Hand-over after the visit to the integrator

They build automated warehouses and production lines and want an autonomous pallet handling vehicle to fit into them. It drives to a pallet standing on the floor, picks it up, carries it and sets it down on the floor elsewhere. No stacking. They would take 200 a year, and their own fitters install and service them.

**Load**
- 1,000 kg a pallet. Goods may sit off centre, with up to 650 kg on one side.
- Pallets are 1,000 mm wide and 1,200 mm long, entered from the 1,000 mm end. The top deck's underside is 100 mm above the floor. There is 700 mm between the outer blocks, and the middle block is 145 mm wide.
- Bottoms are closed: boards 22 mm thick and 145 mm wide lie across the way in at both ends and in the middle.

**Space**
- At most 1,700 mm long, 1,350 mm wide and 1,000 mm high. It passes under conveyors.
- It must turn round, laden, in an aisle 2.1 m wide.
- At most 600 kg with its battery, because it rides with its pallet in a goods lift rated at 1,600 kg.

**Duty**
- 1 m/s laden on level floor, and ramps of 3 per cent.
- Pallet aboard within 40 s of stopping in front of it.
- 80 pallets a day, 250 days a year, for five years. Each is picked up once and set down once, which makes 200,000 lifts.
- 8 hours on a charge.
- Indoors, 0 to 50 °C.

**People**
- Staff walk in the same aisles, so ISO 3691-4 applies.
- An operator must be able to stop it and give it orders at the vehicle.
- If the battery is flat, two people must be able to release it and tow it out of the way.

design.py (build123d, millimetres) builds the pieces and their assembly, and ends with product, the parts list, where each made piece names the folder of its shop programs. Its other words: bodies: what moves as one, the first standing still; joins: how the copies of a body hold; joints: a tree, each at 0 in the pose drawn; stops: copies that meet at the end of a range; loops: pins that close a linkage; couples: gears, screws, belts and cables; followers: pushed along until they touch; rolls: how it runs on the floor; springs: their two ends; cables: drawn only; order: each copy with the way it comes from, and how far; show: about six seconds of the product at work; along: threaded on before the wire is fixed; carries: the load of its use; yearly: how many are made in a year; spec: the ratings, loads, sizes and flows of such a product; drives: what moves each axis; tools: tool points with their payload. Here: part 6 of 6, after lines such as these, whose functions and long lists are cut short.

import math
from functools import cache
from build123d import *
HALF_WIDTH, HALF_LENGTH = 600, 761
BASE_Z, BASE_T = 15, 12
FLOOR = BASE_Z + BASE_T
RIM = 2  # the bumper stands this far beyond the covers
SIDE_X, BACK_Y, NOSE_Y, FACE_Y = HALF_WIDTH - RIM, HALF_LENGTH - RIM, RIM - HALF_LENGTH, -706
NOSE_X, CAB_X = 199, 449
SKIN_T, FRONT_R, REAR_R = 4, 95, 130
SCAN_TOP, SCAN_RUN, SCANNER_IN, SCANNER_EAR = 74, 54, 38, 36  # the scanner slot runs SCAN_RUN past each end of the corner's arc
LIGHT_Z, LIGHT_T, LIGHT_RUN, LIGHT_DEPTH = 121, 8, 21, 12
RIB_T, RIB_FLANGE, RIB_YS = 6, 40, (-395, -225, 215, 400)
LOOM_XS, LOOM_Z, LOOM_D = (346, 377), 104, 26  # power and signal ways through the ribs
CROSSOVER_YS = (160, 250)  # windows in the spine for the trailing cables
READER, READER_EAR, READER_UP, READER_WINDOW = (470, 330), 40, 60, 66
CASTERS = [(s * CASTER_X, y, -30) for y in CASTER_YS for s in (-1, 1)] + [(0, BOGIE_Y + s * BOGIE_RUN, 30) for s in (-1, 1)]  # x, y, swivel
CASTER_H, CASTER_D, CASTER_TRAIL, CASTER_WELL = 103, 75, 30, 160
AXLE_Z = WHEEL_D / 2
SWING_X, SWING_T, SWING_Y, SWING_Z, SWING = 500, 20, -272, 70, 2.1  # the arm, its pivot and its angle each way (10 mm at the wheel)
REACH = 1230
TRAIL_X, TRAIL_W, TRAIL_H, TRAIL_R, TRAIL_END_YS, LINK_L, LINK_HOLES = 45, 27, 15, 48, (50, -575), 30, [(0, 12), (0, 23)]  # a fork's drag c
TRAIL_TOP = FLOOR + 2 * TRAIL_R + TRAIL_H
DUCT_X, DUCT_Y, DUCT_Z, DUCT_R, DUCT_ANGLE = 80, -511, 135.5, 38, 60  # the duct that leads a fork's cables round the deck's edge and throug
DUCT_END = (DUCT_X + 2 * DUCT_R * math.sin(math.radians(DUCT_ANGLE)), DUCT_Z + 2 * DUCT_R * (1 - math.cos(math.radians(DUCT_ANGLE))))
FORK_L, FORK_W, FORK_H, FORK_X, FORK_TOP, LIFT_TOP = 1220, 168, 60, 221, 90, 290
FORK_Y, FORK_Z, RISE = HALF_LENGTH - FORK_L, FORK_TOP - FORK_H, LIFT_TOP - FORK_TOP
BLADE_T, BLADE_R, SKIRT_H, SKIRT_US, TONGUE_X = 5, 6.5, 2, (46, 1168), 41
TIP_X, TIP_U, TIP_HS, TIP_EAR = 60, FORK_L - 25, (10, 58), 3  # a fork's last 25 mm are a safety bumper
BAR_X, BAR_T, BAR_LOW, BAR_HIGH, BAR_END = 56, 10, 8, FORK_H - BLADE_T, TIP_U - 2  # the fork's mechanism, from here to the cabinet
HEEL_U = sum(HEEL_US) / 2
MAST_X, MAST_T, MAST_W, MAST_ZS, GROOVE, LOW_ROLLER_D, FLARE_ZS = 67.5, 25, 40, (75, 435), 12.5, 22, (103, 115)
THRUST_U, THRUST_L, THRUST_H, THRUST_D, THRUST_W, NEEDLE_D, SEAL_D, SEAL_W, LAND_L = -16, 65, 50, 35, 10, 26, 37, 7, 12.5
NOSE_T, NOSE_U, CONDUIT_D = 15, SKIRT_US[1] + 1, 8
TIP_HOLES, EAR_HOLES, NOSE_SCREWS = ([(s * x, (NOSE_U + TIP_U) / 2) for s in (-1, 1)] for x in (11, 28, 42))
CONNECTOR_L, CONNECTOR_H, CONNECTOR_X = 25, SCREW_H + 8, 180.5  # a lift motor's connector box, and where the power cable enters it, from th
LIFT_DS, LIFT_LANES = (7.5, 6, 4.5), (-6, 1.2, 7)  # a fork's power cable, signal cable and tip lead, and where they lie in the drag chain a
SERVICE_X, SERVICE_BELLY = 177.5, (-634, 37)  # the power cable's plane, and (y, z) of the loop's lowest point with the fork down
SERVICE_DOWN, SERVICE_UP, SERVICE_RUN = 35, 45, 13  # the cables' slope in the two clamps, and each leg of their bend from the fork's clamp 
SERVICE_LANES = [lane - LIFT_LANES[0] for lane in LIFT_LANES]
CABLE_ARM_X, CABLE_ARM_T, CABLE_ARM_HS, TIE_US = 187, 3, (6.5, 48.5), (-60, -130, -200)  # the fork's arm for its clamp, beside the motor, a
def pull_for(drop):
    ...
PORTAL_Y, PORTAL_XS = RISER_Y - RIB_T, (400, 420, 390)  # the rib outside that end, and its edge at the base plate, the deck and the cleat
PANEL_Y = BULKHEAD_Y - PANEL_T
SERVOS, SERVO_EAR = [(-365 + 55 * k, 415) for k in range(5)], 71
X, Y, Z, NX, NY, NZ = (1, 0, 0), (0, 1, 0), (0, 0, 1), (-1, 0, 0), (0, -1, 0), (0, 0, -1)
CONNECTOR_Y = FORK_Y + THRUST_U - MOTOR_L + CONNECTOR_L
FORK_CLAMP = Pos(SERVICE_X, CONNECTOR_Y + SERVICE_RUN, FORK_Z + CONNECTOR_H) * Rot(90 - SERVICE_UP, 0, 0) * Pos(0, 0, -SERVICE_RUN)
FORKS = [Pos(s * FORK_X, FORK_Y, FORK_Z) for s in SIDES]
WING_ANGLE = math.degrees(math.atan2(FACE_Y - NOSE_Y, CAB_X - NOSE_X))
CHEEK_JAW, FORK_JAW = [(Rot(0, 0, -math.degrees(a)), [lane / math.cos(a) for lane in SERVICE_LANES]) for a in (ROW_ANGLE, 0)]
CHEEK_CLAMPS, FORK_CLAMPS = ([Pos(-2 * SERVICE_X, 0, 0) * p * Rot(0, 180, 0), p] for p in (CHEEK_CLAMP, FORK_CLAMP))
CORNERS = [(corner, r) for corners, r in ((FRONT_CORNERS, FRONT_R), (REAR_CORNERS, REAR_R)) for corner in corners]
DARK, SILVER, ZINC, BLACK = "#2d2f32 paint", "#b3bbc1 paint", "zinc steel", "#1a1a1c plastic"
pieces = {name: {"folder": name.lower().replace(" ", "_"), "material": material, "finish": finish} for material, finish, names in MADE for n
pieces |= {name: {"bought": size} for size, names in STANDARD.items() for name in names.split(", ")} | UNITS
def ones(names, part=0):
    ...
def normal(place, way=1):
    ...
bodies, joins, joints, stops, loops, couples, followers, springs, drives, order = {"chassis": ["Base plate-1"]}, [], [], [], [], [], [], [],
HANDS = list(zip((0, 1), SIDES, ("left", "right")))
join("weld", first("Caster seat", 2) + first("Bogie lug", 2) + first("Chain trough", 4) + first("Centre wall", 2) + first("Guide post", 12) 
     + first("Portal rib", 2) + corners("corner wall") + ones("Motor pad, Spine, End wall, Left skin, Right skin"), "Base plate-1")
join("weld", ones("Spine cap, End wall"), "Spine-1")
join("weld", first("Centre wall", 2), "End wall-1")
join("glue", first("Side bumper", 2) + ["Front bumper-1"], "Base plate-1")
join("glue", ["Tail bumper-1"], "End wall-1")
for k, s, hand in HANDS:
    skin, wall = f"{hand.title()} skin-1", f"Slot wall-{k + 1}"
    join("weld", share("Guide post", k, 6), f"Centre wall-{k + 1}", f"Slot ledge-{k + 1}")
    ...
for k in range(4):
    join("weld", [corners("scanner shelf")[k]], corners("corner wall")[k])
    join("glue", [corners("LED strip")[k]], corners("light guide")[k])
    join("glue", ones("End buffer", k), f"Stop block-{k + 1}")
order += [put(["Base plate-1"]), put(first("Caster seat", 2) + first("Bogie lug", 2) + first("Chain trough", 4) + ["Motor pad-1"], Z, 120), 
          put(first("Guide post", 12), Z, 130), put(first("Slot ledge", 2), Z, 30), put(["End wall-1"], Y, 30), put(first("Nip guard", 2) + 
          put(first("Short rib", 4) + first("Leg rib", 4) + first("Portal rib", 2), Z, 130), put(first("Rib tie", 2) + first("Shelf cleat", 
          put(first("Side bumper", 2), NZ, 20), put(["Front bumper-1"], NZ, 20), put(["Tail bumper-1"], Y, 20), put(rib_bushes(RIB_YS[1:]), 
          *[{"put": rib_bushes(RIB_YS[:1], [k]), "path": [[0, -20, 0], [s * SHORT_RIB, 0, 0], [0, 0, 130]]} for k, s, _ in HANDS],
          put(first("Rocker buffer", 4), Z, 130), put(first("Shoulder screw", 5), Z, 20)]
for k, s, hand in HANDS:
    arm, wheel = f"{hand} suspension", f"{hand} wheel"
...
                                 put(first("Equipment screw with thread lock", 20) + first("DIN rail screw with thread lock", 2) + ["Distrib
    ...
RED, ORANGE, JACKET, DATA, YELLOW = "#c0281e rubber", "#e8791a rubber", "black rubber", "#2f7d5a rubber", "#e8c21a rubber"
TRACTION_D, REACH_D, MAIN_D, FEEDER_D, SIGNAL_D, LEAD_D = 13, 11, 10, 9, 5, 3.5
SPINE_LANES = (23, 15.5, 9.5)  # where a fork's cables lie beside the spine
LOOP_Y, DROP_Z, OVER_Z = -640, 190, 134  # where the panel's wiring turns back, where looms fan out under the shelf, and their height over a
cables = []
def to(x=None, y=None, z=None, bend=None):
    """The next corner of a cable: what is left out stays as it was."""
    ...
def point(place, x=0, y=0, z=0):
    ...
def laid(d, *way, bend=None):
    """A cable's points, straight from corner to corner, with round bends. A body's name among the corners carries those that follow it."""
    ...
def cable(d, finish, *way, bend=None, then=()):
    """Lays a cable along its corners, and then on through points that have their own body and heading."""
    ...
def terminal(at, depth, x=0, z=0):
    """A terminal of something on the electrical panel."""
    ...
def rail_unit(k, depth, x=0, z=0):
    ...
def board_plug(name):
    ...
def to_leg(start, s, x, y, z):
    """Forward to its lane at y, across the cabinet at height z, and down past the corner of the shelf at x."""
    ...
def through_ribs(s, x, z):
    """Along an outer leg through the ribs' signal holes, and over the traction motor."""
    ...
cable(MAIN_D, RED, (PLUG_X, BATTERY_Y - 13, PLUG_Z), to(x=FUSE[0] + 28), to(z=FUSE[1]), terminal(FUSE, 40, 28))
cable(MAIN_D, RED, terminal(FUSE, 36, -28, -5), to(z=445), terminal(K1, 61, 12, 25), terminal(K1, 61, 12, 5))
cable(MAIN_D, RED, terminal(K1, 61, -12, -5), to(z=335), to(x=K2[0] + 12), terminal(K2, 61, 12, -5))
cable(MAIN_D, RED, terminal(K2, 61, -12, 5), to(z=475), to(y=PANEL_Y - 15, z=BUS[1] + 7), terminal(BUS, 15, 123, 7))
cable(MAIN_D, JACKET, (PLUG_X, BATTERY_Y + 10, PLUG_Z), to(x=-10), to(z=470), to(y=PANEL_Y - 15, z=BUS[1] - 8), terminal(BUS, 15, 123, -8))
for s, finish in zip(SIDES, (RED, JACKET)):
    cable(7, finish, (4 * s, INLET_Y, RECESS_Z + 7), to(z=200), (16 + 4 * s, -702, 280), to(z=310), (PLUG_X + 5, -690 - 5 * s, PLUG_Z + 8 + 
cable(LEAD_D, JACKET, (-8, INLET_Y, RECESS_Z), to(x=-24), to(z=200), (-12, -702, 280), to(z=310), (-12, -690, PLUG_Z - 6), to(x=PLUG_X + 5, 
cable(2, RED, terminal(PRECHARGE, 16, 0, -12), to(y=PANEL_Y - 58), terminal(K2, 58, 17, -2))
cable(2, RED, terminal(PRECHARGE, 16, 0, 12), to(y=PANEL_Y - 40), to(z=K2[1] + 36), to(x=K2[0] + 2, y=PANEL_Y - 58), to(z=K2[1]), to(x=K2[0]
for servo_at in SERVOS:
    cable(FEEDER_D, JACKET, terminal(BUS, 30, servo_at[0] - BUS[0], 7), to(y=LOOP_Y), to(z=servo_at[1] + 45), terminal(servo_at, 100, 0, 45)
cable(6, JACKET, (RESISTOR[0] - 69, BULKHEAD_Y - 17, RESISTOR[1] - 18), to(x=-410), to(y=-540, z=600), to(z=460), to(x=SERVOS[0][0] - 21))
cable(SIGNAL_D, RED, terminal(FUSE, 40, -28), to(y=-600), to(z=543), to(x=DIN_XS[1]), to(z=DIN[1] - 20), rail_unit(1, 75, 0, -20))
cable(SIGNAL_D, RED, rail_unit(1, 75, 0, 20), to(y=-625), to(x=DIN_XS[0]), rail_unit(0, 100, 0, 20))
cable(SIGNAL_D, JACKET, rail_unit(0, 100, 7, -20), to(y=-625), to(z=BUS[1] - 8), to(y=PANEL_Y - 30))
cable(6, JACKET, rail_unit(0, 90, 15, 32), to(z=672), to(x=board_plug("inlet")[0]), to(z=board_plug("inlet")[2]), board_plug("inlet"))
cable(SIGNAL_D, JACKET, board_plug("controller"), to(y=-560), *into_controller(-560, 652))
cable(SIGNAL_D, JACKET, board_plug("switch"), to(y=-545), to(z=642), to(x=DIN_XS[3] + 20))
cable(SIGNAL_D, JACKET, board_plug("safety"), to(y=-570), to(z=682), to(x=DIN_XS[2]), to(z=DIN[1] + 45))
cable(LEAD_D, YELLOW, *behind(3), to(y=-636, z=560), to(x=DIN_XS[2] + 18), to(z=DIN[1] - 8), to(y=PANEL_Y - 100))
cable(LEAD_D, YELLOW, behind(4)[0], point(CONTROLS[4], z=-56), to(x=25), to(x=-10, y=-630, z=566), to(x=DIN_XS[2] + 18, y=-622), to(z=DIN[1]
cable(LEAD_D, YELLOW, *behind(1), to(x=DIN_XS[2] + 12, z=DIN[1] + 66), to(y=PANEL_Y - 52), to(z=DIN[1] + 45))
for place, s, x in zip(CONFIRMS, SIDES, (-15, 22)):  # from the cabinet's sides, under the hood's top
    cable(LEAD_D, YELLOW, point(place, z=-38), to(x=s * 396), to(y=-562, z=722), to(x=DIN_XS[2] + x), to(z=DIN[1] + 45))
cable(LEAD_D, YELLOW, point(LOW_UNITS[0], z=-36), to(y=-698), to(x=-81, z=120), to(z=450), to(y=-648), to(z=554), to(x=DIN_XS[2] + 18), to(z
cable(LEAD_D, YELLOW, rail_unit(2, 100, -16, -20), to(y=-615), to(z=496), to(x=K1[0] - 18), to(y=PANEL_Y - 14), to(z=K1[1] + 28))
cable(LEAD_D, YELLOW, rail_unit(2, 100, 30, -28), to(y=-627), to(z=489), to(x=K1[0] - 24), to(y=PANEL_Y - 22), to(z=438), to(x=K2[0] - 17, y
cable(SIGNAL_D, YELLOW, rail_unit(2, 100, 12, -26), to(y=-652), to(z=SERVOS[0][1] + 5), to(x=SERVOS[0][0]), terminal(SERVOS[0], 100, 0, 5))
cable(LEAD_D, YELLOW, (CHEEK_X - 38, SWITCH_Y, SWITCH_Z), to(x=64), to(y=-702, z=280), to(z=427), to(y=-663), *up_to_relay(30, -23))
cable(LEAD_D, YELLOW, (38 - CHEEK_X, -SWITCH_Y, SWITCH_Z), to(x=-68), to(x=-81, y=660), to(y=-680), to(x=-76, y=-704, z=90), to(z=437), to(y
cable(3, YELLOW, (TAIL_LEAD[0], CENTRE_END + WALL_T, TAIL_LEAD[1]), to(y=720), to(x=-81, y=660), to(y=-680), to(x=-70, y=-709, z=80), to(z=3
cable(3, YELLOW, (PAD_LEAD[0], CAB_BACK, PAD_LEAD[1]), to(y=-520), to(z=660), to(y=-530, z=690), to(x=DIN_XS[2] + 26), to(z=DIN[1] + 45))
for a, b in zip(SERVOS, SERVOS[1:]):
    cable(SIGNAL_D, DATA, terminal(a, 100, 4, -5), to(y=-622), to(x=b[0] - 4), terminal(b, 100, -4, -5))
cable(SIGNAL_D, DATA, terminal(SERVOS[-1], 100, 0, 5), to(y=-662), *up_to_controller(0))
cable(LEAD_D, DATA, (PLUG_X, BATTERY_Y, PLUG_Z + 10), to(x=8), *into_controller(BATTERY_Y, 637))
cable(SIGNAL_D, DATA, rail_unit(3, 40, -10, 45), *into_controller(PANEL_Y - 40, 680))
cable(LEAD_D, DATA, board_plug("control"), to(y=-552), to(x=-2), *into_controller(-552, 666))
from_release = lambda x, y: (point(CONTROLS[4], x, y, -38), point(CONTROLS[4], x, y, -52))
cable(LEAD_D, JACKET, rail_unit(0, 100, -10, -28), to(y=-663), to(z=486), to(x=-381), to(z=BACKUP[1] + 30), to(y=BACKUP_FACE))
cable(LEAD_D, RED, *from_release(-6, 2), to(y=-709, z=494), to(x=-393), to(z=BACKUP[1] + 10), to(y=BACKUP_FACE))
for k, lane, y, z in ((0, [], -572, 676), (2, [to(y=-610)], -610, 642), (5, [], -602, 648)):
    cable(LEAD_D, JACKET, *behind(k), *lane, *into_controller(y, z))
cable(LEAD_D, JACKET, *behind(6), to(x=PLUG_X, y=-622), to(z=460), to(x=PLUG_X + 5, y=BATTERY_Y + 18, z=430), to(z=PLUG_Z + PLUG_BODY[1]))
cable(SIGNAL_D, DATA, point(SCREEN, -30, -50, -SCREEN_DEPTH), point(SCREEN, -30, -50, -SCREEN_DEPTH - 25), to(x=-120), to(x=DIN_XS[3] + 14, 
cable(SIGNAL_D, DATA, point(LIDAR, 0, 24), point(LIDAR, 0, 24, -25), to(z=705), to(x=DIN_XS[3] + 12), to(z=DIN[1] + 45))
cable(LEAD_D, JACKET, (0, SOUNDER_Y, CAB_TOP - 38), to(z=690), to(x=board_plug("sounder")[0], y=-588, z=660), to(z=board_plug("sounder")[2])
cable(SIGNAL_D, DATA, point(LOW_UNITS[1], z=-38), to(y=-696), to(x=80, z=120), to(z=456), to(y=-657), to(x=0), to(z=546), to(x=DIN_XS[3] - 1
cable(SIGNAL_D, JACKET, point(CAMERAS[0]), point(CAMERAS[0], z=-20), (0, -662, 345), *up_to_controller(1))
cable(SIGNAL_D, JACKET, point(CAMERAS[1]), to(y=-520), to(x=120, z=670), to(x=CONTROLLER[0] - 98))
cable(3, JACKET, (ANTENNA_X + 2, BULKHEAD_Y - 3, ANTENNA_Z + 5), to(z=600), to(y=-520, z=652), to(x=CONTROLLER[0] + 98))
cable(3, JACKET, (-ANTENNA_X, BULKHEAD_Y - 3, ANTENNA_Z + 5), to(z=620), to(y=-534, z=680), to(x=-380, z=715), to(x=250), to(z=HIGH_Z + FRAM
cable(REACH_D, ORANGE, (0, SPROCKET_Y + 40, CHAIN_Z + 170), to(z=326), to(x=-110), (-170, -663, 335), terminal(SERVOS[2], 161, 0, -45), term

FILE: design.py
# legs and forks
for k, s, hand in HANDS:
    fork = lambda x, u, h: point(FORKS[k], s * x, u, h)
    (front, _), (rear, _) = CORNERS[k::2]
    traction = terminal(SERVOS[4 * k], 100, 0, -45)
    cable(TRACTION_D, ORANGE, traction, to(y=-674), to(x=s * 384, z=None if k else 320), to(z=DROP_Z),
          (s * LOOM_XS[0], -630, LOOM_Z), to(y=RIB_YS[1] + 30), f"{hand} suspension", (s * (SWING_X - 124), -100, AXLE_Z), to(y=-56))
    cable(LEAD_D, RED, *from_release(1 + 4 * s, -7), to(y=-710, z=459), to(x=s * 335), to(z=DROP_Z), (s * LOOM_XS[0], PORTAL_Y - 40, LOOM_Z + 9), to(y=RIB_YS[1] + 30), f"{hand} suspension", (s * (SWING_X - 124), -100, AXLE_Z + 10), to(y=-56))
    for n, (d, finish, unit, depth, y, z) in enumerate(((SIGNAL_D, DATA, 3, 90, -669, -14), (SIGNAL_D, YELLOW, 2, 100, -681, 10))):
        lane, side = lambda m: (rail_unit(unit, depth, -8 + 7 * k, z + 8 * m), s, 398 + 7 * n + 14 * (not m), y - 6 * m, 476 + 6 * k), 12 * n - 6
        cable(d, finish, *to_leg(*lane(0)), to(z=98 + side), *[point(front, FRONT_R - SCANNER_IN - 20, -s * gap, 98 + side) for gap in (60, 30)])
        cable(d, finish, *to_leg(*lane(1)), *through_ribs(s, side, 0), to(y=RIB_YS[3] + 30), to(y=600, z=116), *[point(rear, REAR_R - SCANNER_IN - gap, -s * side, 116) for gap in (90, 30)])
    for n, (corner, r, x) in enumerate(((front, FRONT_R, 414), (rear, REAR_R, 398))):
        end = point(corner, r - LIGHT_DEPTH - 2, 0, LIGHT_Z + LIGHT_T / 2)
        way = [*through_ribs(s, 0, 6), to(y=RIB_YS[3] + 30), to(y=560, z=end[2]), to(y=end[1])] if n else [to(z=end[2]), to(x=s * 455, y=end[1])]
        cable(LEAD_D, JACKET, *to_leg(board_plug(f"light {2 * k + n + 1}"), s, x, -692 - 4 * n, 476 + 6 * k), *way, end)
    for n, x in enumerate((452, 440)[:k + 1]):  # the safety edges
        cable(3, YELLOW, *to_leg(rail_unit(2, 100, -18 + 7 * k + 17 * n, 26), s, 380 + 6 * n, -706 - 4 * n, 476 + 6 * k), (s * (x - 8), -688, 70), to(z=BASE_Z + BASE_T / 2),
              (s * x, FACE_Y + RIM - (CAB_X - min(x, CAB_X)) * math.tan(math.radians(WING_ANGLE)), BASE_Z + BASE_T / 2))
    low, high = FLOOR + TRAIL_H / 2, TRAIL_TOP - TRAIL_H / 2
    trailing_loop = ["carriage", to(y=TRAIL_END_YS[1] - TRAIL_R - 1), to(z=high)]
    cable(TRAIL_H, BLACK, (s * TRAIL_X, TRAIL_END_YS[0], low), *trailing_loop, to(y=TRAIL_END_YS[1]), bend=TRAIL_R)
    conduit, under, bow = -BAR_X - BAR_T / 2, BAR_LOW - CONDUIT_D / 2, DUCT_R * math.tan(math.radians(DUCT_ANGLE / 2))
    frame, arm_x = f"{hand} fork frame", CABLE_ARM_X + CABLE_ARM_T / 2
    for n, (d, lane) in enumerate(zip(LIFT_DS, LIFT_LANES)):  # the cables cross under the spine one above the other, and take each later turn side by side
        x, z, r, loop_x = -s * SPINE_LANES[n], SERVOS[0][1] - 33 - 20 * n - 7 * k, 5 * d, SERVICE_X - SERVICE_LANES[n]
        start = [(SERVOS[3 - 2 * k][0], PANEL_Y - 100, z), to(y=-640 - 9 * k)] if n < 2 else [rail_unit(2, 100, 7 - 3 * k, 4 * k - 28), to(y=-626 - 6 * k), to(z=348 + 43 * k)]
        upper, lower = (place * slant * Pos(-row[n], 0) for place, (slant, row) in ((CHEEK_CLAMPS[k], CHEEK_JAW), (FORK_CLAMPS[k], FORK_JAW)))
        if n < 2:
            end = [(frame, point(lower), normal(FORK_CLAMP)), (frame, (s * (CONNECTOR_X - SERVICE_LANES[n]), CONNECTOR_Y, FORK_Z + CONNECTOR_H), NY)]
        else:  # past its clamp, the tip lead turns back under the arm, and crosses to its conduit behind the duct
            crest = point(lower, z=s * (SERVICE_RUN + 3.5))
            end = laid(d, frame, point(lower), crest, to(y=crest[1] - 26), to(z=FORK_Z + under), to(y=crest[1]), to(x=s * arm_x, y=crest[1] + arm_x - loop_x),
                       to(y=FORK_Y + THRUST_U - 37), fork(conduit, THRUST_U - 8, under), fork(conduit, SKIRT_US[1] - 22, under), fork(conduit + 6, SKIRT_US[1] + 10, under), fork(-40, TIP_U - 12, 18), fork(-40, TIP_U, 22))
        # the service loop is drawn as it hangs with the fork down, and its lowest point goes with the fork
        cable(d, (ORANGE, DATA, YELLOW)[n], *start, to(x=x - 25), to(x=x, y=-604), to(z=FLOOR + 4), to(y=CROSSOVER_YS[k] - 75),
              to(y=CROSSOVER_YS[k], z=FLOOR + 12 - 8 * k + 7.5 * n), to(x=s * (TRAIL_X + lane)), to(y=TRAIL_END_YS[0] + LINK_L + 1, z=low), to(y=TRAIL_END_YS[0] - 60),
              *trailing_loop, to(y=TRAIL_END_YS[1] + LINK_L - 5), to(y=DUCT_Y - lane, z=DUCT_Z, bend=r), to(x=s * (DUCT_X + bow)), to(x=s * (DUCT_END[0] - bow), z=DUCT_END[1]),
              to(x=s * DUCT_END[0]), to(x=s * loop_x), point(upper), bend=TRAIL_R, then=[(frame, (s * loop_x, *SERVICE_BELLY), NY), *end])
    cable(3, JACKET, frame, fork(16, TIP_HOLES[0][1], 31), fork(30, TIP_HOLES[0][1] - 4, 26), fork(42, TIP_U - 10, 22), fork(42, TIP_U, 22))  # the tip sensor plugs into the bumper
cable(SIGNAL_D, DATA, *to_leg(rail_unit(3, 90, 12, -20), 1, 392, -701, 488), *through_ribs(1, 0, -6), to(y=READER[1]), to(x=READER[0] - 26))

PALLET_U, TRIP = HEEL_U + MAST_W / 2 + 1200 / 2, 600  # a pallet 1200 long stands against the masts
# a fork's height follows from how far its legs are out
LIFTING = [{f"{hand} {axis}": value for _, _, hand in HANDS for axis, value in (("lift", pull_for(drop)), ("float", max(drop - FORK_Z + 2 * (drop < FORK_Z + RISE), 0)))} for drop in (0, 28, 55, 85, 115, 145, 175, 208, FORK_Z + RISE)]
TRAILING = {name: angle for k, (_, _, swivel) in enumerate(CASTERS, 1) for name, angle in ((f"caster swivel {k}", -swivel), (f"caster wheel {k}", round(math.degrees(2 * TRIP / CASTER_D))))}
product = {
    "name": "Autonomous pallet handling vehicle (mobile robot)",
    "yearly": 200,
    "pieces": pieces, "bodies": bodies, "joins": joins, "joints": joints, "stops": stops, "loops": loops, "couples": couples, "followers": followers,
    "springs": springs, "drives": drives, "cables": cables, "order": order,
    "rolls": {"along": Y, "wheels": [["left wheel", "Tyre-1"], ["right wheel", "Tyre-2"]]},
    "tools": [{"on": f"Fork blade-{k + 1}", "at": [s * FORK_X, FORK_Y + PALLET_U, FORK_TOP], "payload_kg": 500} for k, s, _ in HANDS],
    "carries": [{"on": ones("Left deck, Centre deck, Right deck"), "newtons": 9810}],
    "show": [{"move": {"reach": REACH}, "seconds": 1.4}, *[{"move": pose, "seconds": 0.2, "steady": True} for pose in LIFTING[1:]], {"move": {"reach": 0}, "seconds": 1.4},
             *[{"move": pose, "seconds": 0.15, "steady": True} for pose in LIFTING[-2::-1]], {"move": {"roll": -TRIP, **TRAILING}, "seconds": 1.2}],
    "spec": {"size": [2 * HALF_LENGTH, 2 * HALF_WIDTH, 861], "grams": 530000, "volts": 51.2, "watts": 250, "run_hours": 8, "celsius": [0, 50]},
}
